Subject: driverless pallet stacker for our rental fleet

We rent trucks to warehouses and need a driverless pallet stacker that fetches, carries and racks pallets. A walking operator must also be able to steer it by hand. We would take 200 a year.

The trucks change sites every few months and get hard use from people who don't own them. A truck must find its way with nothing laid in the customer's floor. Our fitters must be able to change wheels and battery on site.

It carries 1,400 kg with the load's centre 600 mm from the fork heel. The forks must reach at least 2,700 mm, laden, within 20 s. Count on 100 full-load lifts a day, 250 days a year, for ten years. On long runs we need 1.3 m/s empty and 0.9 m/s laden, on dry indoor floors with slopes up to 2 %. One charge must last an 8-hour shift.

The pallets are open-bottom, 800 x 1,200 and 1,000 x 1,200 mm, entered from the short side. Their openings are 100 mm high and run from 75 to 300 mm either side of the middle. The lowest pallets stand on the floor.

With forks down, the truck must pass doors 2,800 mm high. In automatic running it may be at most 2,400 mm long and 1,100 mm wide. Goods lifts limit the empty truck to 1,250 kg.

Our docks charge at 24 V. They press two sprung contacts, one 92 mm above the other and centred 365 mm above the floor, against the truck's right side, seen looking toward the forks.

The truck must meet ISO 3691-4.

We understand that you have a general fabrication and machine shop, with outside suppliers for castings, forgings, extrusions, mouldings, stampings, gears, heat treatment, coatings and electronics.

The designer's answer:

## What 1,400 kg at 600 mm asks

The payload weighs 13.7 kN. At the fork heel that makes 13.7 × 0.6 = 8.2 kN m. Ten years of work is 250,000 rated lifts, so the forks are a fatigue problem as well as a strength problem.

## Where the truck stands

| Choice | Sized at the brief's limits | Result |
|---|---|---|
| Counterbalanced, no legs | Front axle 200 behind the heel: a 1,250 kg truck needs its centre 1,400 × 800 / 1,250 = 896 behind the axle just to balance. That is 1,096 of the 1,250 mm left for the body. | Out |
| Legs outside the pallet | 1,000 + 2 × (20 clearance + 60 leg) = 1,160 wide | Out |
| Legs inside hollow forks | The open-bottom pallets allow it. The load's centre stays 120 behind the bogie pivots. | Chosen |
| One-stage mast | 2,610 lift + 430 to the carriage's top roller = 3,040 of rail, under a 2,800 door | Out |
| Two-stage mast | Closed rails end at 1,910; 2 × 1,460 of lift | Chosen |

The forks are 180 wide and 560 over both. They fill 100 to 280 mm from the middle, which leaves 25 inside and 20 outside. Their top lies at 90, 10 under the pallet's deck.

## Forks that hide a leg

Each fork is a 6 mm channel, bent down at both sides, with a 15 mm stiffener along each flange. Each leg is a welded box of 15 mm plate.

- **Fork, through its root slits:** 6.87 kN × 0.57 m over I = 1.02 × 10⁶ mm⁴ gives about 130 MPa nominal.
- **Leg, at the front wall:** the payload puts 6.3 kN on each bogie, 980 mm ahead. That gives about 100 MPa. If the truck's whole weight stood there too, it would be 180 MPa. The 11 mm holes for the service prop lie 740 mm behind the pivots, where I = 1.55 × 10⁶ mm⁴, and see about 97 MPa nominal from the payload.
- **Load wheels:** 1,278 kg of payload plus the whole 1,050 kg truck is 582 kg on each of four 600 kg wheels.

The slits let the leg bars stand deeper near the heel. Their ends are the forks' fatigue spot.

## Lifting twice as far as the rams

Two leaf chains double the rams' stroke. The rams lift twice the payload and carriage, plus the inner mast: (2 × 1,555 + 140) × 9.81 = 31.9 kN, with estimated masses. Two 40 mm plungers need 12.7 MPa for that, below the 16 MPa relief setting. At 12 L/min the forks rise at 159 mm/s.

One central ram of equal area would need a 57 mm rod, in the middle of the driver's view. The pair stands behind the rails.

The chains pull 188 mm behind the fork heel, and the carriage's rollers are 316 apart. The payload therefore puts 13.7 × 0.788 / (2 × 0.316) = 17.1 kN on each of them. With the carriage's own weight I allow 18 kN, which presses the track with about 735 MPa of the 750 allowed. There is little left here: 4 % more load uses it up, and a pallet off centre can load one side more. The roller loads must be worked out for that case with the carriage's weighed mass. If they pass 18.7 kN, the rollers must stand further apart. The chains also pull up on the mast's top tie, so with the carriage's weight each outer rail carries about 7 kN m, or 85 MPa. Burst valves at the rams' feet guard against a failed hose.

## A drive motor that doesn't turn with the wheel

A motor on the steered unit would twist its heavy leads at every turn. Instead it stands on the steering axis, above a turning gear case, and its leads stay still.

| Axis | Needed | Available |
|---|---|---|
| Traction | 2,450 kg × 9.81 × (2 % slope + 2 % rolling) × 0.115 m = 111 N m | 7.3 N m × 24.2 × 0.95 = 168 N m rated, 400 peak |
| Steering at standstill | 0.7 × 11.5 kN × 90/4 mm = 181 N m, with the whole truck and the payload's 1.2 kN on this wheel | 250 N m rated, 500 peak |

The reduction is 69:19 spur and 40:6 bevel. Peak torque loads the spur teeth with about 0.9 kN. The tyre's mid-plane passes through the inner wheel bearing, so the shaft sees little bending. The slewing bearing is rated at 135 kN static. A sprung castor steadies the other rear corner.

The 16 N m brake gives 16 × 24.2 / 0.115 = 3.4 kN at the floor. That stops the laden truck from 1.0 m/s in about 0.36 m on the level, plus response time, provided that the drive tyre grips; that is to be tested.

## Finding the way and seeing people

Magnets or wires would need work on the floor. A lidar on a post looks over the closed mast and needs none. Two corner scanners look 160 above the floor, below the 200 mm height of a lying test body. They can't see past the forks or along the flanks. Forks first, or steered beyond 45°, the truck therefore creeps at 0.3 m/s. That can still pin someone against a rack, so safety scanners must cover those sides too. Where they can see past a carried pallet has to be worked out, and they may cost width.

By hand, the tiller drives only between 40 and 80° of its swing. With the tiller straight, the grips are then at least 220 mm behind the body. Swung fully across, the tiller no longer keeps that distance. Its angle sensor must therefore cut travel before the body can reach the operator's feet; that angle has to be worked out, with the wheel's full lock inside it.

## Making 200 a year

| Pieces | Material | Process, and what it asks |
|---|---|---|
| Chassis, legs, carriage, forks | S235, S355 | Laser or flame cut, bent, welded; drive and bogie seats finished after welding |
| Mast rails | S355 channel | Sawn; rollers picked to suit |
| Service prop | S235 square bar | Sawn and drilled; pegs turned |
| Gear case | Cast iron | Sand cast round one core; faces lean from the parting plane |
| Spur gears | 16MnCr5 | Hobbed, case hardened, bores ground |
| Steering gears, wheel shaft | 42CrMo4 | Turned; gears hobbed |
| Chain sheaves | C45 | Turned, hardened |
| Lid, hood | ABS, 3 mm | Vacuum formed with draft |
| Tiller head | PA6-GF30 | Moulded; the same piece serves as both halves |
| Cabinet | DC01, 2 mm | Laser cut, bent, welded |

Motors, pump unit, battery, bevel set, bearings, chains, controllers and sensors are bought.

## Leads that move and leads that don't

Both lift hoses stay with the chassis, with an elbow at each end. Only one electric lead follows the carriage, for the fork and pallet sensors. It runs over a pulley beside one chain sheave, and a sprung sleeve pays out up to 55 mm as the chains stretch. Some fixed leads have tight corners and must be laid by hand to three diameters or more.

## Assembly and site service

The chassis gets its bogies and castor first. The complete gear case goes up under the drive plate, and the motors go on from above. Pump, power panel, prop and battery follow, then rams, outer mast, inner mast, carriage and chains. Tiller, covers and cabinet come last.

On site, eight screws free the rear cover. With the wheel steered across and the truck jacked up, the drive wheel comes off aft. Four screws from below free the castor, which drops out of its shelf. With the forks raised and the leg jacked up, each bogie comes out forward once its two pins are pulled, because the leg bars cover the axle ends. The load-wheel axles then slide out when their set screws are loose. Oil alone mustn't hold the forks above a fitter, so a steel prop carries them, with about 1.5 kN on it. This 30 mm square bar is kept on the front wall. With the forks down, two screws free it, and it comes out through the carriage's window. The fitter raises the forks, stands the prop on a leg and lowers the carriage onto it before jacking. A peg at each end keeps it in place, and the forks stay 318 mm up. The inner mast can still sink 159 mm, so hands must stay out of the mast. The battery slides out through a side hatch.

## Check against the brief

| Target | Verdict |
|---|---|
| 1,400 kg at 600 | To be tested; the sections above hold by calculation, all but the roller track, which isn't shown yet |
| 2,700 in 20 s | Met by calculation: 3,010 reach; 2,700 in 16.4 s |
| 250,000 lifts | To be tested, at the slit ends first |
| 1.3 and 0.9 m/s | Met on long runs: 1.5 and 1.0; only 0.3 forks first |
| 2 % slope | Met: 111 of 168 N m |
| 8 h | To be tested: 5.76 kWh / 650 W average = 8.9 h |
| Pallets | Sizes met: 10 above, 20 at the tightest side; whether the truck steers in that truly is to be tested |
| Door, length, width | Door and length met: 2,482 and 2,100. Width is 972 over screw heads, of 1,100; to be checked again with the added scanners |
| 1,250 kg | To be weighed; estimate 1,050 |
| 24 V dock | Met: strips 92 apart, centred at 365, right side |
| No floor work | Met by the lidar; docking accuracy to be tested |
| Hard use, new sites | Wear and knocks to be tried in a rental trial; the lidar's map must be made anew at each site |
| Hand steering, site service | Steering not yet met: the tiller's travel cut-off is missing. Service met by layout; to be tried by fitters |
| ISO 3691-4 | Not yet met: no safety scanner covers the fork side and the flanks. The rest is to be tested, including stability with the load raised and stopping distances |

The weak spots are the slit ends, the roller track's small margin and the blind fork side, which costs time at every pallet.

The model that follows still lacks the added scanners and the tiller's travel cut-off. We can't release it for building until both are settled and the roller loads are worked out.

design.py (build123d, millimetres) builds the pieces and their assembly, and ends with product, the parts list, where each made piece names the folder of its shop programs. Its other words: bodies: what moves as one, the first standing still; joins: how the copies of a body hold; joints: a tree, each at 0 in the pose drawn; stops: copies that meet at the end of a range; loops: pins that close a linkage; couples: gears, screws, belts and cables; followers: pushed along until they touch; rolls: how it runs on the floor; springs: their two ends; cables: drawn only; order: each copy with the way it comes from, and how far; show: about six seconds of the product at work; along: threaded on before the wire is fixed; carries: the load of its use; yearly: how many are made in a year; spec: the ratings, loads, sizes and flows of such a product; drives: what moves each axis; tools: tool points with their payload; unit: two parts of one bought reducer or screw; tolerances: datums, sizes and fits that matter, by piece. Part 1 of 7:

FILE: design.py
"""Autonomous pallet stacker, 1,400 kg: a fork-over-leg truck with a two-stage mast, guided by lidar.

x runs across the truck, y from the carriage plate toward the drive end, z up. "Near" is the -x side.
"""

import math
from functools import cache

from build123d import *


UP, DOWN, NEAR, FAR, FORE, AFT = (0, 0, 1), (0, 0, -1), (-1, 0, 0), (1, 0, 0), (0, -1, 0), (0, 1, 0)
SIDES = (-1, 1)
CUT = Mode.SUBTRACT
BASE = (Align.CENTER, Align.CENTER, Align.MIN)
CLEAR = {3: 3.4, 4: 4.5, 5: 5.5, 6: 6.6, 8: 9, 10: 11, 12: 13.5, 16: 17.5}  # ISO 273 medium
PITCH = {3: 0.5, 4: 0.7, 5: 0.8, 6: 1, 8: 1.25, 10: 1.5, 12: 1.75, 16: 2, 18: 1.5, 22: 1.5, 56: 2}
LEAD_IN = 0.5
SEAT_GRIP, SHAFT_GRIP, BUSH_GRIP = 0.02, 0.006, 0.04  # interference: N7 seats, k5 shafts, wrapped bushes as sold
PAYLOAD, LOAD_CENTRE = 1400, 600
STROKE = 1460  # of the rams; the chains double it

# Forks: they enter open-bottom 800 x 1,200 and 1,000 x 1,200 pallets
FORK_LEN, FORK_W, FORK_X, FORK_TOP, FORK_H, FORK_T, FORK_BEND = 1150, 180, 190, 90, 60, 6, 8
FORK_FACE, NOSE_LEN, TIP_W, TIP_H = -10, 145, 64, 45
LIP_T, LIP_H, LIP_R = 10, 18, 4  # a round-edged bar closes the top of each tip
FORK_END = FORK_FACE - FORK_LEN + LIP_T
FORK_KNEE = FORK_END + NOSE_LEN
NOSE_GAP, NOSE_SEAM = 1.5, 0.2  # where the nose begins the bends are relieved and the flanges butt; the seam is welded and ground flush
SIGHT_SLOT, WHEEL_WINDOW, ROOT_SLIT = (-630, -595, 112), (-820, -652, 104), (-185, -30, 19)  # from y, to y, width
STIFFENER_T, STIFFENER_NOSE, STIFFENER_END = 15, 110, 24  # it follows the nose that far, and tapers to that height
HEEL_BEVEL = 6  # the stiffeners are welded through to the carriage plate from both sides before the forks go on; the toes are ground
TIP_SCREWS = [(s * 29, -1092) for s in SIDES]
TIP_PLATE_Y, TIP_PLATE_T, TIP_SENSOR_Z, PALLET_SENSOR_Z = -1118, 5, 60, 60
FORK_CABLE = (FORK_X - 75, 80)  # x and z of the way above the inner stiffener

# Carriage
PLATE_T, PLATE_HALF, PLATE_LOW, PLATE_TOP, PLATE_NICK = 40, 395, 22, 345, 152
PLATE_BACK = FORK_FACE + PLATE_T
HOOP_T, HOOP_HALF, HOOP_TOP, HOOP_WINDOW = 25, 322, 545, (226, 287, 503)  # the window's half width, sill and head
ARCH_GAP, ARCH_R = 3, 16  # the legs pass under the plate through arches
GUSSET_X, GUSSET_T, GUSSET_DEEP, GUSSET_TOP = 98, 15, 70, 275  # a rib behind each fork's inner flange
ROLLER_PLATE_X, ROLLER_PLATE_T, ROLLER_PLATE_TAIL, CARRIAGE_ROLLERS = 241, 20, (182, 400), (114, 430)
LUG_Z, LUG_T, LUG_IN, LUG_END = 262, 20, 150, 199
JUNCTION_BOX = (0, 180, 82, 50, 30)  # x, z, width, height and depth
PROP_W, PROP_LEN, PROP_PEG, PROP_SOCKET = 30, 320, (10, 10), (14, 14)  # pegs and the carriage's sockets: diameter and length
PROP_Y, PROP_Z = FORK_FACE + PLATE_T / 2, 420  # where it stands in use, and where it is kept on the front wall
PROP_SCREWS = [(s * 110, PROP_Z) for s in SIDES]

# Legs and bogies
LEG_LOW, LEG_TOP, LEG_IN, LEG_BAR_T, LEG_PLATE_T, LEG_END, LEG_PLATE_END = 22, 82, 45, 15, 15, -830, -637
LEG_BARS = [s * FORK_X + k * (LEG_IN + LEG_BAR_T / 2) for s in SIDES for k in SIDES]
LEG_PLATE_BACK = 340  # the legs run through the front wall as closed boxes
LEG_ROOT, LEG_WAIST = FORK_TOP - 2, 70  # the bars are deeper behind the mast, and lower in the carriage plate's arches
BOGIE_Y, BOGIE_PITCH, BOGIE_IN, BOGIE_T, BOGIE_H = -730, 92, 33, 10, 64
BOGIE_TAIL, BOGIE_ROCK = 108, 5
LOAD_WHEEL_D, LOAD_WHEEL_W = 85, 60
BOGIE_PIN_D, PIN_GROOVE, WHEEL_AXLE_D, AXLE_SCREW, LOAD_BEARING_W = 20, 17, 20, 20, 14
PIN_SCREW_TOP = (LOAD_WHEEL_D + PIN_GROOVE) / 2 + 12

# Chassis
BODY_HALF, SIDE_T, BODY_LOW, BODY_REAR, SKIRT_TOP, SKIRT_R, SKIRT_FROM = 400, 10, 25, 930, 300, 220, 700
INNER_HALF = BODY_HALF - SIDE_T
SHOULDER, LID_SLOPE = (125, 779), 12.8  # the side plates' top edge: where it begins, and its rise
JIG_HOLES = [(168, 749), (193, 92)]
WALL_Y, WALL_T, WALL_TOP, BAND_LOW = 250, 12, 790, 550
RATING_PLATE = (130, 240, 560, 665)
BULKHEAD_Y, BULKHEAD_TOP = 450, 850
BAY_Y = BULKHEAD_Y + WALL_T
FLOOR_Z, FLOOR_T = 150, 10
FOOT_TOP, FOOT_FRONT, FOOT_OUT = 50, 35, 370
CHEEK_T, CHEEK_FRONT, CHEEK_TOP, CHEEK_Y, CHEEK_SHIM = 15, 105, 745, 124, 2  # the shims are picked to suit the mast's width
CHEEK_MOUNTS, CHEEK_PITCH, CHEEK_DOWEL = ((140, -1), (615, 1)), 40, 16  # z of a screw and a dowel, and the side that the dowel is on
CHEEK_SCREWS, CHEEK_DOWELS = ([(CHEEK_Y, z + k * way * CHEEK_PITCH / 2) for z, way in CHEEK_MOUNTS] for k in SIDES)
SERVICE_FROM, SERVICE_TO, SERVICE_TOP = 110, 33, 245  # the skirt's openings behind drive wheel and castor: from that x to that angle in the corner
SERVICE_T, SERVICE_END, SERVICE_LAP, SERVICE_HOLE = 5, 26, 25, 10  # one cover closes both, and ends at that angle
SERVICE_MIDDLE, SERVICE_CORNER = (55, 235), [(29.5, 55), (29.5, 125), (65, 258)]  # its screws: z in the middle, angle and z in each corner
WIRE_WAYS = [(-340, 700), (33, 560), (85, 120)]  # x and z in the bulkhead
WIRE_HOLE = 44

# Mast
MAST_TOP, MAST_HALF, MAST_FRONT = 1910, 345, 35
RAIL_DEEP, RAIL_WIDE, RAIL_T, RAIL_GAP = 121, 45, 16, 2  # outer and inner rail stand side by side
INNER_X = MAST_HALF - RAIL_WIDE - RAIL_GAP
MAST_Y, MAST_BACK = MAST_FRONT + RAIL_DEEP / 2, MAST_FRONT + RAIL_DEEP
MAST_ROLLERS, ROLLER_BORE, ROLLER_D, ROLLER_W, RACE_D, RACE_W = (95, 430), 35, 88.7, 28, 52, 20  # 18 kN on a roller press the track with 735 MPa, of the 750 that S355 profile is allowed
STUB_D, STUB_COLLAR, STUB_SHOULDER, STUB_LEN, STUB_SHANK, CLIP_GROOVE = ROLLER_BORE + 2 * SHAFT_GRIP, 50, 5.5, 29, 25, 33
PLUG_D, PLUG_SEAT, PLUG_SHIM, SIDE_PLAY = 24, 14, 2, 0.3  # shims of 0 to 4 under each wear plug set the side play
TIE_LOWS, TIE_H, TIE_T, TIE_BEND, TIE_KNEE = (160, 675), 140, 10, 15, 297
TIE_SCREWS = [(x, z) for x in (-190, 190) for z in (30, 85)]  # above the tie's lower edge
TOP_TIE_Z, TOP_TIE_H, TOP_TIE_FRONT, TOP_TIE_BACK = 1705, 60, 204, 276
EYE_D, EYE_Z, EYE_R, EYE_T = 56, 1805, 48, 15
HEAD_CHEEK_T, HEAD_CHEEK_LOW, HEAD_CHEEK_Y = 10, 1720, (58, 182)
INNER_TIE_HALF, INNER_TIE_LOW, INNER_TIE_T = 272, 130, 12
HEAD_PLATE_X, HEAD_PLATE_T = 263, 20
STOP_SCREW = (176, ROLLER_PLATE_TAIL[1] + STROKE + 9)  # its head stops the carriage
GUARD_HALF, GUARD_LOW, GUARD_TOP, GUARD_T = 270, 835, 1640, 4
STRAP_W, STRAP_LEN, STRAP_T, STRAP_HOLE = 30, 110, 6, 90
STRAPS = [(s * 195, TIE_LOWS[1] + TIE_H, 1) for s in SIDES] + [(s * 245, TOP_TIE_Z, -1) for s in SIDES]  # x, root, way
GUARD_SCREWS = [(x, z + way * STRAP_HOLE) for x, z, way in STRAPS]
LIMIT_X, LIMIT_Y = 85, 224
LIMIT_SCREWS = [(LIMIT_X + k * 12, LIMIT_Y) for k in SIDES]

# Rams, sheaves and chains
RAM_X, RAM_Y, ROD_D, TUBE_D, TUBE_BORE, RAM_HEAD_D, GLAND_THREAD = 308, MAST_BACK + 60, 40, 60, 50, 66, 56
RAM_FOOT_H, RAM_SPIGOT, PORT_SEAT = 85, 30, 4
WIPER_LOW, WIPER_D, WIPER_W, WIPER_LAND, WIPER_H = 16, 48, 5, 45.5, 8  # housing ISO 6195 A for a 40 rod: the lip stands out through the open land
TUBE_TOP, RAM_HEAD_TOP, GLAND_TOP, GLAND_LOW = 1765, 1825, 1848, 1778
BLEED = (0, RAM_HEAD_D / 2 - 0.6, (TUBE_TOP + GLAND_LOW) / 2 - RAM_HEAD_TOP)  # the bleed screw's seat on the head
PISTON_TOP, PISTON_H, PISTON_SEAT = GLAND_LOW - STROKE, 40, 8
CLAMP_Z, CLAMP_H, CLAMP_D, CLAMP_SCREWS = 1824, 40, 78, [(164, 1813), (164, 1835)]
AXLE_Z, AXLE_D, AXLE_HALF, AXLE_FLAT, AXLE_BUSH = 1882, 45, 370, 19, 50
HEAD_PLATE_BACK, CROSS_HOLE = RAM_Y + 36, 10.5  # a screw through each head plate and the axle makes it the inner mast's head tie
ROD_SEAT_H, ROD_SCREW, ROD_PLAY = 8, 40, 0.5  # the axle rocks on the rods' spherical washers
ROD_TOP = AXLE_Z - AXLE_FLAT - ROD_SEAT_H
ROD_POCKET = AXLE_Z + AXLE_D / 2 - ROD_TOP - ROD_SCREW + ROD_PLAY
CHAIN_X, CHAIN_R, CHAIN_H, SHEAVE_W, SHEAVE_D, PULLEY_X = 195, 38, 12, 34, 80, 221
SHEAVE_TREAD, SHEAVE_CORNER = 26, 1  # between the flanges, and the radius at their roots
CHAIN_PITCH, CHAIN_LINKS, ANCHOR_LEN, ANCHOR_PIN, TOP_TAKE_UP = 12.7, 133, 135, 30, 20  # new chains leave 20 to take up at the top tie and 38 at the lug: 3.4 % of their length
ANCHOR_SLOT, ANCHOR_FINGER, ANCHOR_NOSE = 4.4, 4, 6  # the clevis takes an inner link of leaf chain BL 446, laced 4 x 6
COLLAR_D, COLLAR_HUB, COLLAR_T, COLLAR_LEN, SHEAVE_GUARD_T, SHEAVE_GUARD_W = 92, 63, 4, 18, 2, 60
LEAD_D, PULLEY_D, PULLEY_GROOVE, PULLEY_FLANGE = 5, COLLAR_D - 2, 7, 4  # the sensor lead's pulley runs 1 under the guard's rim, and the lead can't leave its groove
TENSIONER_Y, TENSIONER_D, TENSIONER_COLLAR, TENSIONER_TRAVEL = 234, 12, (20, 18), (-5, 55)  # a sprung sleeve in the top tie pays the lead out as the chains stretch and wear
SPRING_D, SPRING_WIRE, SPRING_COILS, SPRING_FREE, SPRING_POCKET = 15.6, 1.2, 25, 140, (17, 45)  # it pulls the lead with 10 to 27 N
SPRING_LEN = SPRING_POCKET[1] + TENSIONER_TRAVEL[1]
LEAD_CLIP, CLIP_REACH, CLIP_T = (150, 256), 11, 1.5  # x and y of the lead in its clip under the top tie
SPACER_LEN = HEAD_PLATE_X - HEAD_PLATE_T / 2 - CHAIN_X - SHEAVE_W / 2 - 0.5
BUFFER_D, BUFFER_LEN = 50, 36
ENCODER, WIRE_Y, ENCODER_WAY = (-160, 120, 92, 62, 76), 184, (-85, 120)  # x, z, width, height and depth
CREEP_SWITCH = (0, 240, 66, 40, 60)  # it loses the inner tie when the forks are 310 up

# Drive unit, about the steering axis
DRIVE_X, DRIVE_Y, WHEEL_D, WHEEL_W = -235, BOGIE_Y + 1378, 230, 90
WHEEL_Z = WHEEL_D / 2
SPUR_MODULE, PINION_TEETH, SPUR_TEETH, BEVEL_RATIO = 2, 19, 69, 40 / 6
BEVEL_X = SPUR_MODULE * (PINION_TEETH + SPUR_TEETH) / 2
STEER_MODULE, RING_TEETH, STEER_TEETH = 3, 90, 18
STEER_X = STEER_MODULE * (RING_TEETH + STEER_TEETH) / 2
BACKLASH = 0.15
CASE_FACE, DRUM_R, CROWN_ROOM, DRUM_PILOT, NOSE_END = 127, 86, 68, 140, -15
TUB_R, TUB_WALL, TUB_LOW, TUB_FLOOR, CASE_TOP, COVER_T = 89, 15, 234, 248, 296, 15
TUB_SEAT, GATE_D = TUB_FLOOR - 2, 20
GATE_PAD = (BEVEL_X + TUB_R + 1, 0, CASE_TOP - 25)
CARTRIDGE_D, CARTRIDGE_LOW, CARTRIDGE_FLANGE, CARTRIDGE_PCD = 58, 192, 6, 74
WHEEL_BEARING, BEVEL_BEARING = (35, 72, 18.25, 17, 15), (20, 47, 15.25, 14, 12)  # 30207 and 30204: bore, outside, width in all, of the cone, of the cup
NOSE_SEAT, COVER_SEAT, CROWN_FROM, CROWN_TO, CROWN_KEY_AT, CROWN_KEY = -4, 118.25, 50, 100, 75, 50
SHIM = 0.5  # picked on assembly: they set the bevel set's mesh and the taper bearings' play
BEVEL_SHOULDER, SPUR_HUB, SPUR_LOW, SPUR_TOP, SPUR_KEY_AT, SPUR_KEY = 190, 253, 262, 284, 268, 28
WHEEL_WEB, WHEEL_FLANGE, WHEEL_PCD, WHEEL_SHAFT_END = -33, 13, 80, 116
SIDE_COVER_T, SIDE_COVER_PCD, OIL_PLUG = 13, 157, (0, -56)
BREATHER_AT, BREATHER_D, BREATHER_LEN, BREATHER_HEAD = (105, 0), 10, 6, 5  # the spur wheel shields it from the oil, and the ring gear from dirt
RING_LOW, RING_T, RING_HUB, RING_SPIGOT, STEER_W = CASE_TOP + COVER_T, 34, 12, 80, 24
STEER_LOW = RING_LOW + RING_HUB - 1
STEER_SHAFT, STEER_HUB, STEER_KEY_AT, STEER_KEY = 25, 45, 23, 40
SEAL_RACE, SEAL_RACE_LOW, MOTOR_SEAL = (40, 45, 17), RING_LOW + RING_T - 6, (45, 62, 7)  # the motor pinion passes through this seal
SLEW_LOW, SLEW_H, SLEW_BORE, SLEW_D, SLEW_INNER_PCD, SLEW_OUTER_PCD = RING_LOW + RING_T, 30, 115, 240, 139, 217
DECK_LOW, DECK_T = SLEW_LOW + SLEW_H - 3, 25  # the drive plate
DECK_TOP = DECK_LOW + DECK_T
MOTOR_D, MOTOR_H, MOTOR_PILOT, MOTOR_PCD, BRAKE_H, BRAKE_PCD = 150, 218, 110, 174, 57, 112
STEER_PILOT, STEER_HOLES = 64, [(a, b) for a in (-36, 36) for b in (-36, 36)]
CASTOR_X, CASTOR_D, CASTOR_W, CASTOR_TRAIL, CASTOR_H, CASTOR_SHELF_T = DRIVE_X + 530, 115, 55, 30, 150, 15
CASTOR_SCREWS = [(CASTOR_X + a, DRIVE_Y + b) for a in (-46, 46) for b in (-35, 35)]
CASTOR_POT, CASTOR_TRAVEL, CASTOR_SHIM, CASTOR_SHIMS = 60, 6, 2, 3  # the shims come out as the drive tyre wears
CASTOR_SHELF = CASTOR_H + CASTOR_SHIMS * CASTOR_SHIM
PUMP_X, PUMP_Y, TANK_D, PUMP_HOLES = 125, 660, 150, [(a, b) for a in (-66, 66) for b in (-66, 66)]
PUMP_PORTS, PORT_Y, PORT_Z, WEB_X = (-40, 40), -60, 42, 225
HOSE_SLOT, LEADS_Y = (100, 512, 220, 58), 505  # x, y, length and width in the drive plate; the leads come up in front of the hoses

# Lift hoses, EN 857 2SC DN8, which may be bent to R85: an elbow at each end, and two bends between them
HOSE_D, HOSE_R, HOSE_Z, HOSE_HOLE, HOSE_LEAN = 15, 100, 102, 32, 22  # they lean toward the near side on their way down from the pump
UNION_LEN, UNION_THREAD, ELBOW_DROP, ELBOW_LEG, ELBOW_R = 40, 10, 45, 55, 22
ELBOW_SEAT = UNION_LEN - UNION_THREAD
HOSE_Y = RAM_Y + TUBE_D / 2 - PORT_SEAT + ELBOW_SEAT + ELBOW_DROP
HOSE_X = [PUMP_X + x - (DECK_TOP + PORT_Z - HOSE_Z) * math.tan(math.radians(HOSE_LEAN)) for x in PUMP_PORTS]
HOSE_WAYS = [(x + 2, HOSE_Z + 5) for x in HOSE_X]  # x and z in the bulkhead, where the hoses are still in their bend

# Covers
LID_HALF, LID_LEN, LID_H, LID_T, LID_DRAFT, LID_NOTCH, LID_OPEN = 398, 275, 38, 3, 5, (358, -200), 115
LID_BOSS, LID_BAY = (-118, 64), (-235, 234)  # y and diameter of the round boss in its tray, and of the bay in front of that
HINGE_R, HINGE_XS, HINGE_HOLE, HINGE_PAD = 4, (-270, -90, 90, 270), 18, 1
LID_BACK = HINGE_R + HINGE_PAD
HINGE_Y = BAY_Y + HINGE_R
HINGE_Z = SHOULDER[1] + (HINGE_Y - SHOULDER[0]) * math.tan(math.radians(LID_SLOPE)) + 0.15  # room for the paint under the lid
LEAF_HOLES = (-18, 18)
HINGE_SCREWS = [x + a for x in HINGE_XS for a in LEAF_HOLES]
CONSOLE_TOP, CONSOLE_T, CONSOLE_LEN, TONGUE_HALF, TONGUE_LEN, HOOD_SLOPE = 807.5, 3, 128, 320, 160, 19
CONSOLE_SCREWS = [(x, CONSOLE_TOP - 22) for x in (-300, 0, 300)]
CONSOLE_HOLES = [(-120, 85), (200, 85)]  # key switch and stop button: x, and the way down the slope
CONSOLE_WAYS = [(-285, 108), (-340, 108), (340, 108)]  # the harnesses come up here
HOOD_FRONT, HOOD_HALF, HOOD_REAR, HOOD_R, HOOD_EDGE, HOOD_T, HOOD_LEAN, HOOD_DRAFT = 585, 388, 835, 120, 50, 3, 8, 3
HOOD_TAB_X, HOOD_TAB_T, HOOD_SCREW_UP = 100, 6, 125
HOOD_VENTS = [(x, up) for x in range(-120, 121, 30) for up in (230, 260, 290)]

# Tiller: it stands on the rear deck and leans over the hood. Heights on its head are measured along the arm
TILLER_TOP, GRIP_Z, GRIP_D, GRIP_HALF, LOOP_T = 1180, 1160, 34, 168, 38
TILLER_Y, TILLER_LEAN, TILLER_REACH, TILLER_SWING = 884, 16, 722, 90  # 45 degrees from plumb the grips are 465 behind the skirt
SHELF_TOP, SHELF_T, SHELF_EDGE, RIB_X, HOUSING_D, HOUSING_PCD = SKIRT_TOP, 12, (372, 830, 140), 70, 44, 64  # the inner edge's half width, y and radius
HOUSING_TOP = SHELF_TOP + 62
HUB_LOW, HUB_H, HUB_D, PIVOT_Z = HOUSING_TOP + 1.7, 26, 90, 466
ARM_W, ARM_D, ARM_T, ARM_LOW, ARM_TOP, EAR_T, EAR_X = 50, 40, 4, -16, TILLER_REACH - 85, 8, 30.2  # from the pivot
PIVOT_D, SLEEVE_D, PIVOT_CLIP = 12, 20, (9, 1.15)
HEAD_HALF, HEAD_DEEP, HEAD_LOW, SHELL_T, SHELL_DRAFT, GRIP_STUB = 50, 64, 1000, 3, 3, 20
STOP_PIN_D, STOP_POST_D, STOP_POST_H, STOP_ARM_Z, DOG_D, DOG_SEAT = 12, 16, 34, SHELF_TOP - 25, 8.5, 6.5
PIN_HOLE = 11.97  # reamed under size for the 12 m6 pins
STOP_POSTS = [(s * 33, TILLER_Y + (STOP_PIN_D + STOP_POST_D) / 2) for s in SIDES]
SENSOR_H, SENSOR_FLAT, SENSOR_ROTOR = 18, 8.5, 28
STRUT_FOOT, STRUT_HEAD, STRUT_EYE = (26, -30), 245, 10  # the gas spring's eyes, from the pivot and along the arm
CAM_X, CAM_T, CAM_BASE, CAM_LOBE, CAM_RAMP = -15, 8, 32, 35, 14  # the switch turns over in the middle of each ramp
DRIVE_ZONE = (40, 80)  # degrees of swing between which the truck drives: the grips are then 245 or more behind the skirt
SWITCH_NOSE, SWITCH_END, SWITCH_W, SWITCH_SCREWS, SWITCH_TRAVEL = 44, 70, 30, [(s * 10, -58) for s in SIDES], 4  # from the pivot
THROTTLE_Z, THROTTLE_LOW, THROTTLE_AXLE, THROTTLE_SWING, BELLY_NECK, BELLY_TRAVEL = 1092, 1080, 12, 25, (30, 16), 5
LIFT_BUTTON_Z, LIFT_BUTTON_D, LIFT_BUTTON_TRAVEL = 1123, 14, 3
HORN_BUTTON_Z, HORN_BUTTON_D, HORN_BUTTON_TRAVEL, HORN_COLLAR = 1158, 16, 2, 17  # one in each face of the head, between the grips
HEAD_SCREWS, HEAD_SEAT = (1024, 1058, 1135), ARM_D / 2 + 4  # z of those into the arm and the throttle unit
SHELL_SCREWS, SHELL_SEAT = [(100, 1041), (189, 1138), (33, 1145)], 5

# Battery: width, depth and height. Power electrics: x and z of each unit, then width, height and depth
BATTERY = (620, 172, 380)
BATTERY_Y = (WALL_Y + WALL_T + BULKHEAD_Y) / 2
BATTERY_FOOT, KEEPER_T = (34, 4), 20  # its foot stands out that far at each end, and is that thick
BATTERY_SCREWS = [(330, BATTERY_Y + k * 55) for k in SIDES]
HATCH, HATCH_LAP, HATCH_T = (267, 445, FLOOR_Z + FLOOR_T, 595), (12, 32), 3  # the battery slides out through the far side plate
HATCH_SCREWS = [(BATTERY_Y + k * 66, z) for k in SIDES for z in (HATCH[2] - 21, HATCH[3] + 21)]
HEAT_PLATE, HEAT_T, STUD_H = (60, 384, 455, 758), 8, 22
HEAT_SCREWS = [(x, z) for x in (72, 372) for z in (467, 747)]
TRACTION_CONTROLLER, STEERING_CONTROLLER = (290, 668, 180, 140, 55), (135, 685, 110, 95, 42)
CONTACTORS = [(x, 560, 92, 56, 52) for x in (116, 216, 316)]  # pump, charge and line
FUSES = [(x, z, 92, 30, 32) for x, z in ((316, 508), (135, 614), (216, 472), (116, 508), (216, 508))]  # main, steering, control, pump and charge
HORN, HARNESS_BOX = (-240, 745, 76, 50, 34), (-170, 620, 170, 70, 36)

# Cabinet, post and lidar
UPRIGHT_T, UPRIGHT_SCREWS, PAD_IN = 8, [(468, 758), (558, 756)], 330
CABINET_HALF, CABINET_FRONT, CABINET_BACK, CABINET_LOW, CABINET_TOP, CABINET_T, CABINET_LIP = 412, 380, 555, 1300, 1700, 2, 22
CABINET_SCREWS = [(s * x, y) for s in SIDES for x in (345, 380) for y in (410, 525)]
HARNESS_HOLES = [(s * 362, 467) for s in SIDES]
AERIAL_AT, ROOF_GLAND, ROOF_LEADS, CAN_GLAND = (-320, 470), (-302, 425), 4, (-305, 467)  # the roof gland's seal has two ways, that far off its middle
DOOR_SCREWS = [(x, z) for x in (-380, 0, 380) for z in (CABINET_LOW + 13, CABINET_TOP - 13)]
DOOR_RIB_X, DOOR_RIB_T, TETHER_EYE = 355, 3, (CABINET_BACK - 11, 1648)
DISPLAY, DISPLAY_Z = (220, 166, 184, 130), 1520  # bezel and cut-out
DISPLAY_SCREWS = [(s * 101, DISPLAY_Z + k * 74) for s in SIDES for k in SIDES]
PANEL_HOLE, STOP_BUTTONS, SIGNAL_LAMPS, SOUNDER_AT = 22.3, [(-320, 1420), (320, 1420)], [(200, 1440), (250, 1440)], (-200, 1440)
RADIO_AT, RADIO = (477, 1582), (115, 164, 24)
RADIO_SCREWS = [(RADIO_AT[0] + a, RADIO_AT[1] + b) for a in (-40, 40) for b in (-62, 62)]
SOCKET_AT = (479, 1367)
SOCKET_SCREWS = [(SOCKET_AT[0] + k * 18, SOCKET_AT[1]) for k in SIDES]
PANEL_Y, PANEL_T, PANEL = CABINET_FRONT + CABINET_T, 6, (-390, 390, 1330, 1670)  # the mounting plate
PANEL_STUDS = [(x, z) for x in (-375, 375) for z in (1345, 1655)]
COMPUTER = (200, 1575, 270, 150, 60)
RAIL_FROM, RAIL_TO, RAIL_Z, RAIL_SCREWS = -370, -50, 1580, [(-362, 1580), (-58, 1580)]
RAIL_UNITS = {"safety": (-305, 90, 100, 110), "switch": (-230, 45, 100, 80), "converter": (-170, 55, 110, 100), "strip": (-103, 62, 60, 48)}  # x, width, height and depth
BOARD_AT, BOARD, STANDOFF_H = (-200, 1410), (110, 70, 1.6), 8
BOARD_HOLES = [(a, b) for a in (-50, 50) for b in (-30, 30)]
BOARD_SOCKETS = [(-30, -28), (28, -28), (-27, 28), (27, 28)]  # supply, CAN, inputs and outputs
POST_W, POST_D, POST_T, POST_TOP, POST_PLATE_T = 80, 40, 5, 2262, 8
POST_WALLS = POST_T + CABINET_T + PANEL_T  # the lidar's leads pass all three
POST_SCREWS, POST_WAY, POST_OUTLET, POST_DRAIN = [(a, z) for a in (-22, 22) for z in (1360, 1640)], 1500, 2205, (13, 1323)
LIDAR_Y, LIDAR_W, LIDAR_DEEP, LIDAR_LOW, LIDAR_TOP, LEVEL_T, BRACKET_T = 378, 100, 76, 2322, 2482, 6, 3
LEVEL_SCREWS = [(a, LIDAR_Y + b) for a in (-62, 62) for b in (-32, 32)]
JACKING_SCREWS = [(a, LIDAR_Y + b) for a in (-62, 62) for b in (-18, 18)]  # they level the lidar against its plate's four screws
BRACKET_FOOT, BRACKET_TOP, BRACKET_SCREWS = 18, 2416, [(a, LIDAR_Y + b) for a in (-30, 30) for b in (-22, 22)]
LIDAR_SCREWS = [(LIDAR_Y + b, z) for b in (-27, 27) for z in (2342, 2405)]

# Corner scanners and charging plate
SHIELD_T, SHIELD_LOW, SHIELD_TOP, SHIELD_OUT, SHIELD_END = 4, 95, 265, 478, 858
SHIELD_KNEE, SHIELD_SLANT, SHIELD_R = 765, 55, 36
SLIT_FROM, SIDE_SCREW = 414, (846, 232)  # x where the gap under the roof begins; y and z of the screw into the scanner's side
SCAN_Z = 160  # the scanner hangs head down, its window aft of the shield's edge, and sees a lying person (200 high, ISO 3691-4) astern and abeam
SHIELD_SCREWS = [(578, 250), (672, 178), (580, 110)]
SCANNER_W, SCANNER_H, SCANNER_Y, SCANNER_WINDOW, FOOT_SCREW = 80, 95, 874, (73, 91), 26  # its foot screw stands that far aft, clear of the roof
SCANNER_X, SCANNER_FOOT = SHIELD_OUT - SHIELD_T - SCANNER_W / 2, SCAN_Z + sum(SCANNER_WINDOW) / 2
SCANNER_THREADS = [((0, -FOOT_SCREW, 0), UP), *[((s * SCANNER_W / 2, SCANNER_Y - SIDE_SCREW[0], SCANNER_FOOT - SIDE_SCREW[1]), (-s, 0, 0)) for s in SIDES]]
SCANNER_WAY, CORNER_ANGLE = 200, 20  # z and direction of the cable holes in the skirt
CHARGE_AT, CHARGE, CHARGE_RAMP = (275, 365), (180, 150, 25), 9  # ramps of 30 degrees lead the charger's brushes on
STRIP_LEN, STRIP_W, STRIP_T, STRIP_PROUD, STRIP_OFF, STRIP_SCREW, BLOCK_SCREW, BLOCK_SEAT = 160, 38, 6, 0.3, 46, 66, 40, 8
STRIP_FACE = CHARGE[2] + STRIP_PROUD
TERMINAL_D, TERMINAL_COLLAR, LUG_SEAT, LUG_PALM, LUG_LEN = 16, 22, 22, 3, 40  # strip, sleeve and lug are clamped metal to metal, 12 inside the side plate


# ---- Features


def at(point, way=UP, side=None):
    """The place at a point whose z points that way."""
    return Plane(point, x_dir=side or (AFT if abs(way[0]) > 0.9 else FAR), z_dir=way).location


def circle_of(pcd, count, start=0):
    return [polar(pcd / 2, start + 360 * k / count) for k in range(count)]


def polar(r, angle):
    return r * math.cos(math.radians(angle)), r * math.sin(math.radians(angle))


def block(x0, x1, y0, y1, z0, z1, mode=Mode.ADD):
    with Locations(((x0 + x1) / 2, (y0 + y1) / 2, (z0 + z1) / 2)):
        Box(abs(x1 - x0), abs(y1 - y0), abs(z1 - z0), mode=mode)


def rod(d, z0, z1, mode=Mode.ADD):
    with Locations((0, 0, (z0 + z1) / 2)):
        Cylinder(d / 2, abs(z1 - z0), mode=mode)


def pegs(points, way, d, length, mode=Mode.ADD):
    with Locations(*[at(p, way) for p in points]):
        Cylinder(d / 2, length, align=BASE, mode=mode)


def holes(points, way, d, depth):
    pegs(points, way, d, depth, CUT)


def blind_threads(points, way, d, depth, fine=None):
    """Tapped to that depth; the tap drill goes two pitches further."""
    pitch = fine or PITCH[d]
    holes(points, way, d, depth)
    holes(points, way, round(d - pitch + 0.001, 1), depth + 2 * pitch)


def countersinks(points, way, d, depth):
    """For ISO 10642 screws."""
    holes(points, way, CLEAR[d], depth)
    with Locations(*[at(p, way) for p in points]):
        Cone(1.12 * d, d / 2, 0.62 * d, align=BASE, mode=CUT)


def pierce(points, d):
    with Locations(*points):
        Circle(d / 2, mode=CUT)


def window(u0, u1, v0, v1, r, mode=CUT):
    with Locations(((u0 + u1) / 2, (v0 + v1) / 2)):
        RectangleRounded(abs(u1 - u0), abs(v1 - v0), r, mode=mode)


def patch(u0, u1, v0, v1, mode=Mode.ADD):
    with Locations(((u0 + u1) / 2, (v0 + v1) / 2)):
        Rectangle(abs(u1 - u0), abs(v1 - v0), mode=mode)


def outline(*corners):
    """A flat shape through corners (u, v), or (u, v, radius) where it is rounded."""
    with BuildSketch() as flat:
        Polygon(*[c[:2] for c in corners], align=None)
        for u, v, r in (c for c in corners if len(c) == 3):
            fillet(flat.vertices().sort_by_distance((u, v, 0))[0], r)
    return flat.sketch


def both_sides(*corners):
    """A shape that is symmetric about u = 0, from the corners of its +u half."""
    return outline(*corners, *[(-c[0], *c[1:]) for c in reversed(corners)])


def bent(t, *path):
    """The section of a sheet along its middle line; corners are (u, v, inside radius)."""
    points, left, right = [Vector(p[:2]) for p in path], [], []
    for k, here in enumerate(points):
        before = (here - points[k - 1]).normalized() if k else (points[1] - here).normalized()
        after = (points[k + 1] - here).normalized() if k + 1 < len(points) else before
        mitre = Vector(-before.Y - after.Y, before.X + after.X) * (t / 2 / (1 + before.dot(after)))
        radii = [(path[k][2],), (path[k][2] + t,)][:: 1 if before.cross(after).Z > 0 else -1] if len(path[k]) == 3 else [(), ()]
        left.append(((here + mitre).X, (here + mitre).Y, *radii[0]))
        right.append(((here - mitre).X, (here - mitre).Y, *radii[1]))
    return outline(*left, *reversed(right))


def rims(part, *rings):
    """The round edges (diameter, z) about the z axis."""
    return [e for e in part.edges().filter_by(GeomType.CIRCLE) if any(abs(2 * e.radius - d) < 0.01 and (e.arc_center - Vector(0, 0, z)).length < 0.01 for d, z in rings)]


def teeth(module, count):
    """An involute spur gear of 20 degrees, with a tooth on +x."""
    pitch, pressure = module * count / 2, math.radians(20)
    base, root, tip = pitch * math.cos(pressure), pitch - 1.25 * module, pitch + module
    involute = lambda r: math.tan(math.acos(base / r)) - math.acos(base / r)
    half = lambda r: math.degrees((math.pi * module / 2 - BACKLASH) / (2 * pitch) + involute(pitch) - involute(max(r, base)))
    radii = [max(base, root) + (tip - max(base, root)) * f for f in (0, 0.4, 1)]
    edges = []
    for turn in (360 * k / count for k in range(count)):
        for side in SIDES:
            edges.append(Edge.make_three_point_arc(*[polar(r, turn + side * half(r)) for r in radii]))
            if base > root:
                edges.append(Edge.make_line(polar(root, turn + side * half(base)), polar(base, turn + side * half(base))))
        edges.append(Edge.make_three_point_arc(*[polar(tip, turn + k * half(tip)) for k in (-1, 0, 1)]))
        edges.append(Edge.make_three_point_arc(*[polar(root, turn + a) for a in (half(root), 180 / count, 360 / count - half(root))]))
    return Face(Wire(edges))


def keyway(width, reach, z0, z1, both=False):
    block(-reach * both, reach, -width / 2, width / 2, z0, z1, CUT)


def key_slot(width, length, x, z):
    """The outline of a DIN 6885 A key that lies along z on the plane at x."""
    with BuildSketch(Plane.YZ.offset(x)) as slot:
        with Locations((0, z)):
            SlotOverall(length, width, rotation=90)
    return slot.sketch


def key_seats(width, length, x, z):
    """For two keys that stand opposite each other."""
    for s in SIDES:
        extrude(key_slot(width, length, s * x, z), amount=width, dir=(s, 0, 0), mode=CUT)


def unit_screws(unit):
    """The two screws in the ears of a unit (x, z, width, height, depth)."""
    return [(unit[0] + k * (unit[2] / 2 - 6), unit[1]) for k in SIDES]


# ---- Chassis: one weldment


def shoulder_z(y):
    return SHOULDER[1] + (y - SHOULDER[0]) * math.tan(math.radians(LID_SLOPE))


def side_plate(charging):
    with BuildPart() as plate:
        with BuildSketch(Plane.YZ):
            add(outline((167, 60, 8), (360, 55, 500), (520, BODY_LOW), (SKIRT_FROM, BODY_LOW), (SKIRT_FROM, SKIRT_TOP), (666, SKIRT_TOP, 12), (596, 778, 30), (BULKHEAD_Y, shoulder_z(BULKHEAD_Y)), (*SHOULDER, 10)))
            pierce(UPRIGHT_SCREWS, 10)
            pierce(SHIELD_SCREWS, 8)
            pierce(JIG_HOLES, 11)
            if charging:
                pierce([(CHARGE_AT[0] + k * BLOCK_SCREW, CHARGE_AT[1] - k * STRIP_OFF) for k in SIDES], 6)
                pierce([(CHARGE_AT[0] + STRIP_SCREW, CHARGE_AT[1] + k * STRIP_OFF) for k in SIDES], 34)  # the strips' terminals pass here
            else:
                window(*HATCH, 3)
                pierce(HATCH_SCREWS, 6)
        extrude(amount=SIDE_T / 2, both=True)
    return plate.part


def make_near_side_plate():
    return side_plate(True)


def make_far_side_plate():
    return side_plate(False)


def make_battery_hatch():
    with BuildPart() as hatch:
        with BuildSketch(Plane.YZ):
            window(HATCH[0] - HATCH_LAP[0], HATCH[1] + HATCH_LAP[0], HATCH[2] - HATCH_LAP[1], HATCH[3] + HATCH_LAP[1], 8, Mode.ADD)
            pierce(HATCH_SCREWS, CLEAR[6])
        extrude(amount=HATCH_T)
    return hatch.part


def make_battery_keeper():
    """The battery's near foot slides under it."""
    gap = BATTERY_FOOT[1] + 0.5
    with BuildPart() as keeper:
        with BuildSketch(Plane.XZ):
            add(outline((-24, 0), (0, 0), (0, gap), (14, gap), (20, gap + 4), (20, 20, 4), (-24, 20, 8)))
        extrude(amount=KEEPER_T / 2, both=True)
    return keeper.part


def make_front_wall():
    with BuildPart() as wall:
        with BuildSketch(Plane.XZ):
            patch(-INNER_HALF, INNER_HALF, BODY_LOW, WALL_TOP)
            for x in LEG_BARS:
                patch(x - LEG_BAR_T / 2 - 0.2, x + LEG_BAR_T / 2 + 0.2, LEG_LOW, LEG_ROOT, CUT)
            for s in SIDES:
                patch(s * FORK_X - LEG_IN, s * FORK_X + LEG_IN, LEG_LOW, LEG_TOP, CUT)
            pierce([(x, low + z) for x, z in TIE_SCREWS for low in TIE_LOWS], 12)
            pierce([(s * RAM_X, HOSE_Z) for s in SIDES], HOSE_HOLE + 4)
            pierce(unit_screws(ENCODER), 5)
            pierce([ENCODER_WAY], 16)  # for the leads of encoder and creep switch
            pierce(PROP_SCREWS, 8)
        extrude(amount=-WALL_T)
    return wall.part


def make_front_band():
    with BuildPart() as band:
        with BuildSketch(Plane.XZ):
            patch(-265, 265, BAND_LOW, TIE_LOWS[1] - 2)
        extrude(amount=SIDE_T)
    return band.part


def make_rating_plate():
    with BuildPart() as plate:
        with BuildSketch(Plane.XZ):
            window(*RATING_PLATE, 3, Mode.ADD)
        extrude(amount=1)
    return plate.part


def make_bulkhead():
    with BuildPart() as wall:
        with BuildSketch(Plane.XZ):
            patch(-INNER_HALF, INNER_HALF, BODY_LOW, BULKHEAD_TOP)
            pierce(HOSE_WAYS, HOSE_HOLE)
            pierce(WIRE_WAYS, WIRE_HOLE)
            pierce(HEAT_SCREWS, 6)
            pierce(unit_screws(HORN) + unit_screws(HARNESS_BOX), 5)
            pierce([(x, HINGE_Z - HINGE_HOLE) for x in HINGE_SCREWS], 4)
            pierce(CONSOLE_SCREWS, CLEAR[5])
        extrude(amount=-WALL_T)
    return wall.part


def make_battery_floor():
    with BuildPart() as floor:
        with BuildSketch():
            patch(-INNER_HALF, INNER_HALF, WALL_Y + WALL_T, BULKHEAD_Y)
            pierce(BATTERY_SCREWS, 8)
        extrude(amount=FLOOR_T)
    return floor.part


def on_corner(side, angle, z, out=0):
    """The place on a round corner of the skirt, that angle aft of the flank and that far out; its z points outward."""
    way = Vector(side * math.cos(math.radians(angle)), math.sin(math.radians(angle)))
    return at(Vector(side * (BODY_HALF - SKIRT_R), BODY_REAR - SKIRT_R, z) + way * (SKIRT_R + out), way, UP)


SKIRT_GROMMETS = [on_corner(s, CORNER_ANGLE, SCANNER_WAY) for s in SIDES]
SERVICE_SCREWS = [at((0, BODY_REAR, z), AFT) for z in SERVICE_MIDDLE] + [on_corner(s, angle, z) for s in SIDES for angle, z in SERVICE_CORNER]


def stern_from(angle):
    """The far half of what lies aft of that angle in the skirt's corner."""
    x, y, _ = on_corner(1, angle, 0, SKIRT_R).position
    return [(BODY_HALF - SKIRT_R, BODY_REAR - SKIRT_R), (x, y), (x, BODY_REAR + SKIRT_R)]


def make_skirt():
    x, y = BODY_HALF - SIDE_T / 2, BODY_REAR - SIDE_T / 2
    with BuildPart() as skirt:
        with BuildSketch(Plane.XY.offset(BODY_LOW)):
            add(bent(SIDE_T, (x, SKIRT_FROM), (x, y, SKIRT_R - SIDE_T), (-x, y, SKIRT_R - SIDE_T), (-x, SKIRT_FROM)))
        extrude(amount=SKIRT_TOP - BODY_LOW)
        opening = [(SERVICE_FROM, BODY_REAR - SKIRT_R), *stern_from(SERVICE_TO), (SERVICE_FROM, BODY_REAR + SKIRT_R)]
        with BuildSketch():  # steered across, the drive wheel comes off aft; turned the other way, the gear case shows its oil plug
            add(outline(*opening))
            mirror(about=Plane.YZ)
        extrude(amount=SERVICE_TOP, dir=UP, mode=CUT)
        for places, d in ((SKIRT_GROMMETS, 12), (SERVICE_SCREWS, 8)):
            with Locations(*places):
                Cylinder(d / 2, 3 * SIDE_T, mode=CUT)
    return skirt.part


def make_service_cover():
    x, y = BODY_HALF + SERVICE_T / 2, BODY_REAR + SERVICE_T / 2
    with BuildPart() as cover:
        with BuildSketch(Plane.XY.offset(BODY_LOW)):
            add(bent(SERVICE_T, (x, SKIRT_FROM), (x, y, SKIRT_R), (-x, y, SKIRT_R), (-x, SKIRT_FROM)))
            add(both_sides(*stern_from(SERVICE_END)), mode=Mode.INTERSECT)
        extrude(amount=SERVICE_TOP + SERVICE_LAP - BODY_LOW, dir=UP)
        with Locations(*SERVICE_SCREWS):
            Cylinder(SERVICE_HOLE / 2, 3 * SERVICE_T, mode=CUT)
    return cover.part


def make_drive_plate():
    with BuildPart() as plate:
        with BuildSketch():
            add(outline((WEB_X + 15, BAY_Y), (WEB_X + 15, 805, 60), (-368, 805, 140), (-368, HOOD_FRONT - 8), (-INNER_HALF, HOOD_FRONT - 8), (-INNER_HALF, BAY_Y)))
            with Locations((DRIVE_X, DRIVE_Y)):
                Circle(MOTOR_PILOT / 2, mode=CUT)
                pierce(circle_of(SLEW_OUTER_PCD, 12, 15), CLEAR[8])
                pierce(circle_of(MOTOR_PCD, 4, 45), 8)
            with Locations((DRIVE_X + STEER_X, DRIVE_Y)):
                Circle(STEER_PILOT / 2, mode=CUT)
                pierce(STEER_HOLES, 8)
            with Locations((PUMP_X, PUMP_Y)):
                Circle(TANK_D / 2 + 3, mode=CUT)
                pierce(PUMP_HOLES, 8)
            with Locations(HOSE_SLOT[:2]):
                SlotOverall(*HOSE_SLOT[2:], mode=CUT)
        extrude(amount=DECK_T)
        holes([(DRIVE_X, DRIVE_Y, 0)], UP, SLEW_D + 0.15, SLEW_LOW + SLEW_H - DECK_LOW)  # centres the slewing bearing
    return plate.part


def make_castor_shelf():
    with BuildPart() as shelf:
        with BuildSketch():
            add(outline((WEB_X - 5, BAY_Y), (INNER_HALF, BAY_Y), (INNER_HALF, SKIRT_FROM + 6), (WEB_X - 5, SKIRT_FROM + 6, 4)))
            pierce(CASTOR_SCREWS, 10)
            pierce([(CASTOR_X, DRIVE_Y)], CASTOR_POT + 2)
        extrude(amount=CASTOR_SHELF_T)
    return shelf.part


def make_castor_shim():
    """It is open aft, and slides in round the spring pot when the screws are out."""
    with BuildPart() as shim:
        with BuildSketch():
            RectangleRounded(116, 94, 10)
            pierce([(x - CASTOR_X, y - DRIVE_Y) for x, y in CASTOR_SCREWS], CLEAR[10])
            window(-CASTOR_POT / 2 - 1, CASTOR_POT / 2 + 1, -CASTOR_POT / 2 - 1, 100, CASTOR_POT / 2)
        extrude(amount=CASTOR_SHIM)
    return shim.part


def make_bay_web():
    with BuildPart() as web:
        with BuildSketch(Plane.YZ):
            add(outline((BAY_Y, CASTOR_SHELF + CASTOR_SHELF_T), (SKIRT_FROM, CASTOR_SHELF + CASTOR_SHELF_T), (750, DECK_LOW), (BAY_Y, DECK_LOW)))
        extrude(amount=SIDE_T)
    return web.part


def make_tiller_shelf():
    """The rear deck between hood and skirt; the gear case swings inside it."""
    half, y, r = SHELF_EDGE
    with BuildPart() as shelf:
        with BuildSketch():
            add(both_sides((INNER_HALF, SKIRT_FROM), (INNER_HALF, BODY_REAR - SIDE_T, SKIRT_R - SIDE_T)))
            add(both_sides((half, BAY_Y), (half, y, r)), mode=CUT)
            with Locations((0, TILLER_Y)):
                Circle(HOUSING_D / 2, mode=CUT)
                pierce(circle_of(HOUSING_PCD, 4, 45), 6)
        extrude(amount=-SHELF_T)
    return shelf.part

def make_tiller_rib():
    top, back = SHELF_TOP - SHELF_T, BODY_REAR - SIDE_T
    with BuildPart() as rib:
        with BuildSketch(Plane.YZ):
            add(outline((back, top), (back, top - 110), (back - 15, top - 110), (SHELF_EDGE[1] + 6, top - 15), (SHELF_EDGE[1] + 6, top)))
        extrude(amount=SIDE_T / 2, both=True)
    return rib.part


def hood_back(up, inward=0):
    """y and z on the hood's leaning back wall, that far up from the skirt and in from its outside."""
    sin, cos = math.sin(math.radians(HOOD_LEAN)), math.cos(math.radians(HOOD_LEAN))
    return HOOD_REAR - up * sin - inward * cos, SKIRT_TOP + up * cos - inward * sin


HOOD_OUT = (0, *polar(1, HOOD_LEAN))


def make_hood_tab():
    inward, z = HOOD_T + HOOD_TAB_T / 2, DECK_TOP + HOOD_TAB_T / 2
    knee = (z - hood_back(0, inward)[1]) / math.cos(math.radians(HOOD_LEAN))
    with BuildPart() as tab:
        with BuildSketch(Plane.YZ):
            add(bent(HOOD_TAB_T, (765, z), (*hood_back(knee, inward), 8), hood_back(HOOD_SCREW_UP + 14, inward)))
        extrude(amount=20, both=True)
        holes([(0, *hood_back(HOOD_SCREW_UP, 12))], HOOD_OUT, 6, 12)
    return tab.part


def make_leg_bar():
    back = WALL_Y + WALL_T
    with BuildPart() as bar:
        with BuildSketch(Plane.YZ):
            add(outline((LEG_END, LEG_LOW, 20), (BULKHEAD_Y, LEG_LOW), (BULKHEAD_Y, FLOOR_Z), (back, FLOOR_Z), (back, LEG_ROOT), (MAST_BACK + 20, LEG_ROOT), (MAST_BACK - 20, LEG_TOP),
                        (PLATE_BACK + 35, LEG_TOP), (PLATE_BACK + 10, LEG_WAIST, 25), (FORK_FACE - 8, LEG_WAIST, 20), (ROOT_SLIT[1] - 16, LEG_ROOT), (ROOT_SLIT[0] + 8, LEG_TOP), (LEG_END, LEG_TOP, 30)))
            pierce([(BOGIE_Y, LOAD_WHEEL_D / 2)], BOGIE_PIN_D)
            pierce([(HOSE_Y, HOSE_Z)], HOSE_HOLE)
        extrude(amount=LEG_BAR_T / 2, both=True)
        holes([(0, BOGIE_Y, LOAD_WHEEL_D / 2)], UP, 6, LEG_TOP)
        holes([(0, BOGIE_Y, PIN_SCREW_TOP)], UP, CLEAR[6], LEG_TOP)
    return bar.part


def make_leg_plate():
    with BuildPart() as plate:
        block(-LEG_IN, LEG_IN, LEG_PLATE_END, LEG_PLATE_BACK, 0, LEG_PLATE_T)
        holes([(0, PROP_Y, 0)], UP, CLEAR[PROP_PEG[0]], LEG_PLATE_T)  # for the prop's peg
    return plate.part


def make_foot_plate():
    with BuildPart() as plate:
        with BuildSketch():
            add(outline((LEG_BARS[-1] + LEG_BAR_T / 2, FOOT_FRONT), (FOOT_OUT, FOOT_FRONT, 10), (FOOT_OUT, WALL_Y), (LEG_BARS[-1] + LEG_BAR_T / 2, WALL_Y)))
            pierce([(RAM_X, RAM_Y)], RAM_SPIGOT + 0.5)
        extrude(amount=(FOOT_TOP - BODY_LOW) / 2, both=True)
    return plate.part


def make_mast_cheek():
    with BuildPart() as cheek:
        with BuildSketch(Plane.YZ):
            add(outline((CHEEK_FRONT, FOOT_TOP), (WALL_Y, FOOT_TOP), (WALL_Y, CHEEK_TOP), (CHEEK_FRONT, CHEEK_TOP, 8)))
            pierce(CHEEK_SCREWS, CLEAR[10])
            pierce(CHEEK_DOWELS, CHEEK_DOWEL)
        extrude(amount=CHEEK_T / 2, both=True)
    return cheek.part


def make_cheek_shim():
    with BuildPart() as shim:
        with BuildSketch(Plane.YZ):
            RectangleRounded(36, CHEEK_PITCH + 36, 3)
            pierce([(0, k * CHEEK_PITCH / 2) for k in SIDES], CHEEK_DOWEL + 1)
        extrude(amount=CHEEK_SHIM / 2, both=True)
    return shim.part


# ---- Bogies


def make_bogie_plate():
    with BuildPart() as plate:
        with BuildSketch(Plane.YZ):
            SlotCenterToCenter(BOGIE_PITCH, BOGIE_H)
            reach = BOGIE_TAIL * math.sin(math.radians(BOGIE_ROCK))  # the tail stops on the leg's two plates
            low, high = ((z - LOAD_WHEEL_D / 2) / math.cos(math.radians(BOGIE_ROCK)) for z in (LEG_LOW + LEG_PLATE_T + reach, LEG_TOP - LEG_PLATE_T - reach))
            patch(BOGIE_PITCH / 2, BOGIE_TAIL, low, high)
            pierce([(k * BOGIE_PITCH / 2, 0) for k in SIDES], WHEEL_AXLE_D)
            Circle(23 / 2, mode=CUT)  # flanged bush 20 x 23
        extrude(amount=BOGIE_T / 2, both=True)
        holes([(0, k * BOGIE_PITCH / 2, BOGIE_H / 2) for k in SIDES], DOWN, 5, BOGIE_H / 2)
    return plate.part


def make_wheel_axle():
    with BuildPart() as axle:
        rod(WHEEL_AXLE_D - 0.02, -BOGIE_IN - BOGIE_T, BOGIE_IN + BOGIE_T)  # a slip fit in the plates and the bearings 6204
        chamfer(axle.edges().filter_by(GeomType.CIRCLE), 1)
    return axle.part


def make_wheel_spacer():
    with BuildPart() as spacer:
        rod(27, LOAD_WHEEL_W / 2, BOGIE_IN)
        rod(20.5, LOAD_WHEEL_W / 2, BOGIE_IN, CUT)
    return spacer.part


def make_bearing_spacer():
    half = LOAD_WHEEL_W / 2 - LOAD_BEARING_W
    with BuildPart() as spacer:
        rod(27, -half, half)
        rod(20.5, -half, half, CUT)
    return spacer.part


def make_bogie_pin():
    middle = LEG_IN + LEG_BAR_T / 2
    with BuildPart() as pin:
        rod(BOGIE_PIN_D - 0.05, BOGIE_IN, LEG_IN + LEG_BAR_T)
        chamfer(pin.edges().filter_by(GeomType.CIRCLE), LEAD_IN)
        rod(BOGIE_PIN_D, middle - 3.1, middle + 3.1, CUT)
        rod(PIN_GROOVE, middle - 3.1, middle + 3.1)  # for the set screw
        blind_threads([(0, 0, LEG_IN + LEG_BAR_T)], DOWN, 6, 10)  # for a puller
    return pin.part


def make_carriage_prop():
    """For service it stands on a leg under the raised carriage, with a peg in each."""
    half, (peg, high) = PROP_LEN / 2, PROP_PEG
    with BuildPart() as prop:
        block(-PROP_W / 2, PROP_W / 2, -PROP_W / 2, PROP_W / 2, -half, half)
        rod(peg, -half - high, half + high)
        chamfer(rims(prop, *[(peg, s * (half + high)) for s in SIDES]), 2)
        holes([(-PROP_W / 2, 0, x) for x, _ in PROP_SCREWS], FAR, CLEAR[8], PROP_W)
    return prop.part


# ---- Outer mast: one weldment


def channel():
    """The mast channel; its back lies on y = 0, and it is open toward +y."""
    with BuildSketch() as section:
        patch(-RAIL_DEEP / 2, RAIL_DEEP / 2, 0, RAIL_WIDE)
        patch(RAIL_T - RAIL_DEEP / 2, RAIL_DEEP / 2 - RAIL_T, RAIL_T, RAIL_WIDE, CUT)
    return section.sketch


def outer_rail(hand):
    with BuildPart() as rail:
        with BuildSketch(Plane.XY.offset(FOOT_TOP)):
            add(channel())
        extrude(amount=MAST_TOP - FOOT_TOP)
        holes([(hand * (MAST_Y - y), 0, z) for y, z in CHEEK_SCREWS], AFT, 10, RAIL_T)
        holes([(hand * (MAST_Y - y), 0, z) for y, z in CHEEK_DOWELS], AFT, CHEEK_DOWEL, RAIL_T)
    return rail.part


def make_near_outer_rail():
    return outer_rail(1)


def make_far_outer_rail():
    return outer_rail(-1)


def make_mast_tie():
    front, back = MAST_BACK + TIE_T / 2, WALL_Y - TIE_T / 2
    knee = TIE_KNEE - (back - front) / math.tan(math.radians(60))
    with BuildPart() as tie:
        with BuildSketch():
            add(bent(TIE_T, (-MAST_HALF, front), (-TIE_KNEE, front, TIE_BEND), (-knee, back, TIE_BEND), (knee, back, TIE_BEND), (TIE_KNEE, front, TIE_BEND), (MAST_HALF, front)))
        extrude(amount=TIE_H)
        holes([(x, WALL_Y, z) for x, z in TIE_SCREWS], FORE, CLEAR[12], TIE_T)
        holes([(x, WALL_Y, z - TIE_LOWS[0]) for x, z in unit_screws(CREEP_SWITCH)], FORE, 5, TIE_T)  # used on the lower tie
    return tie.part


DRILL_CONE = math.tan(math.radians(31)) / 2  # the point of a 118 degree drill, for each mm of its diameter
POCKET_DEEP = SPRING_POCKET[1] - (SPRING_POCKET[0] - SPRING_D) * DRILL_CONE
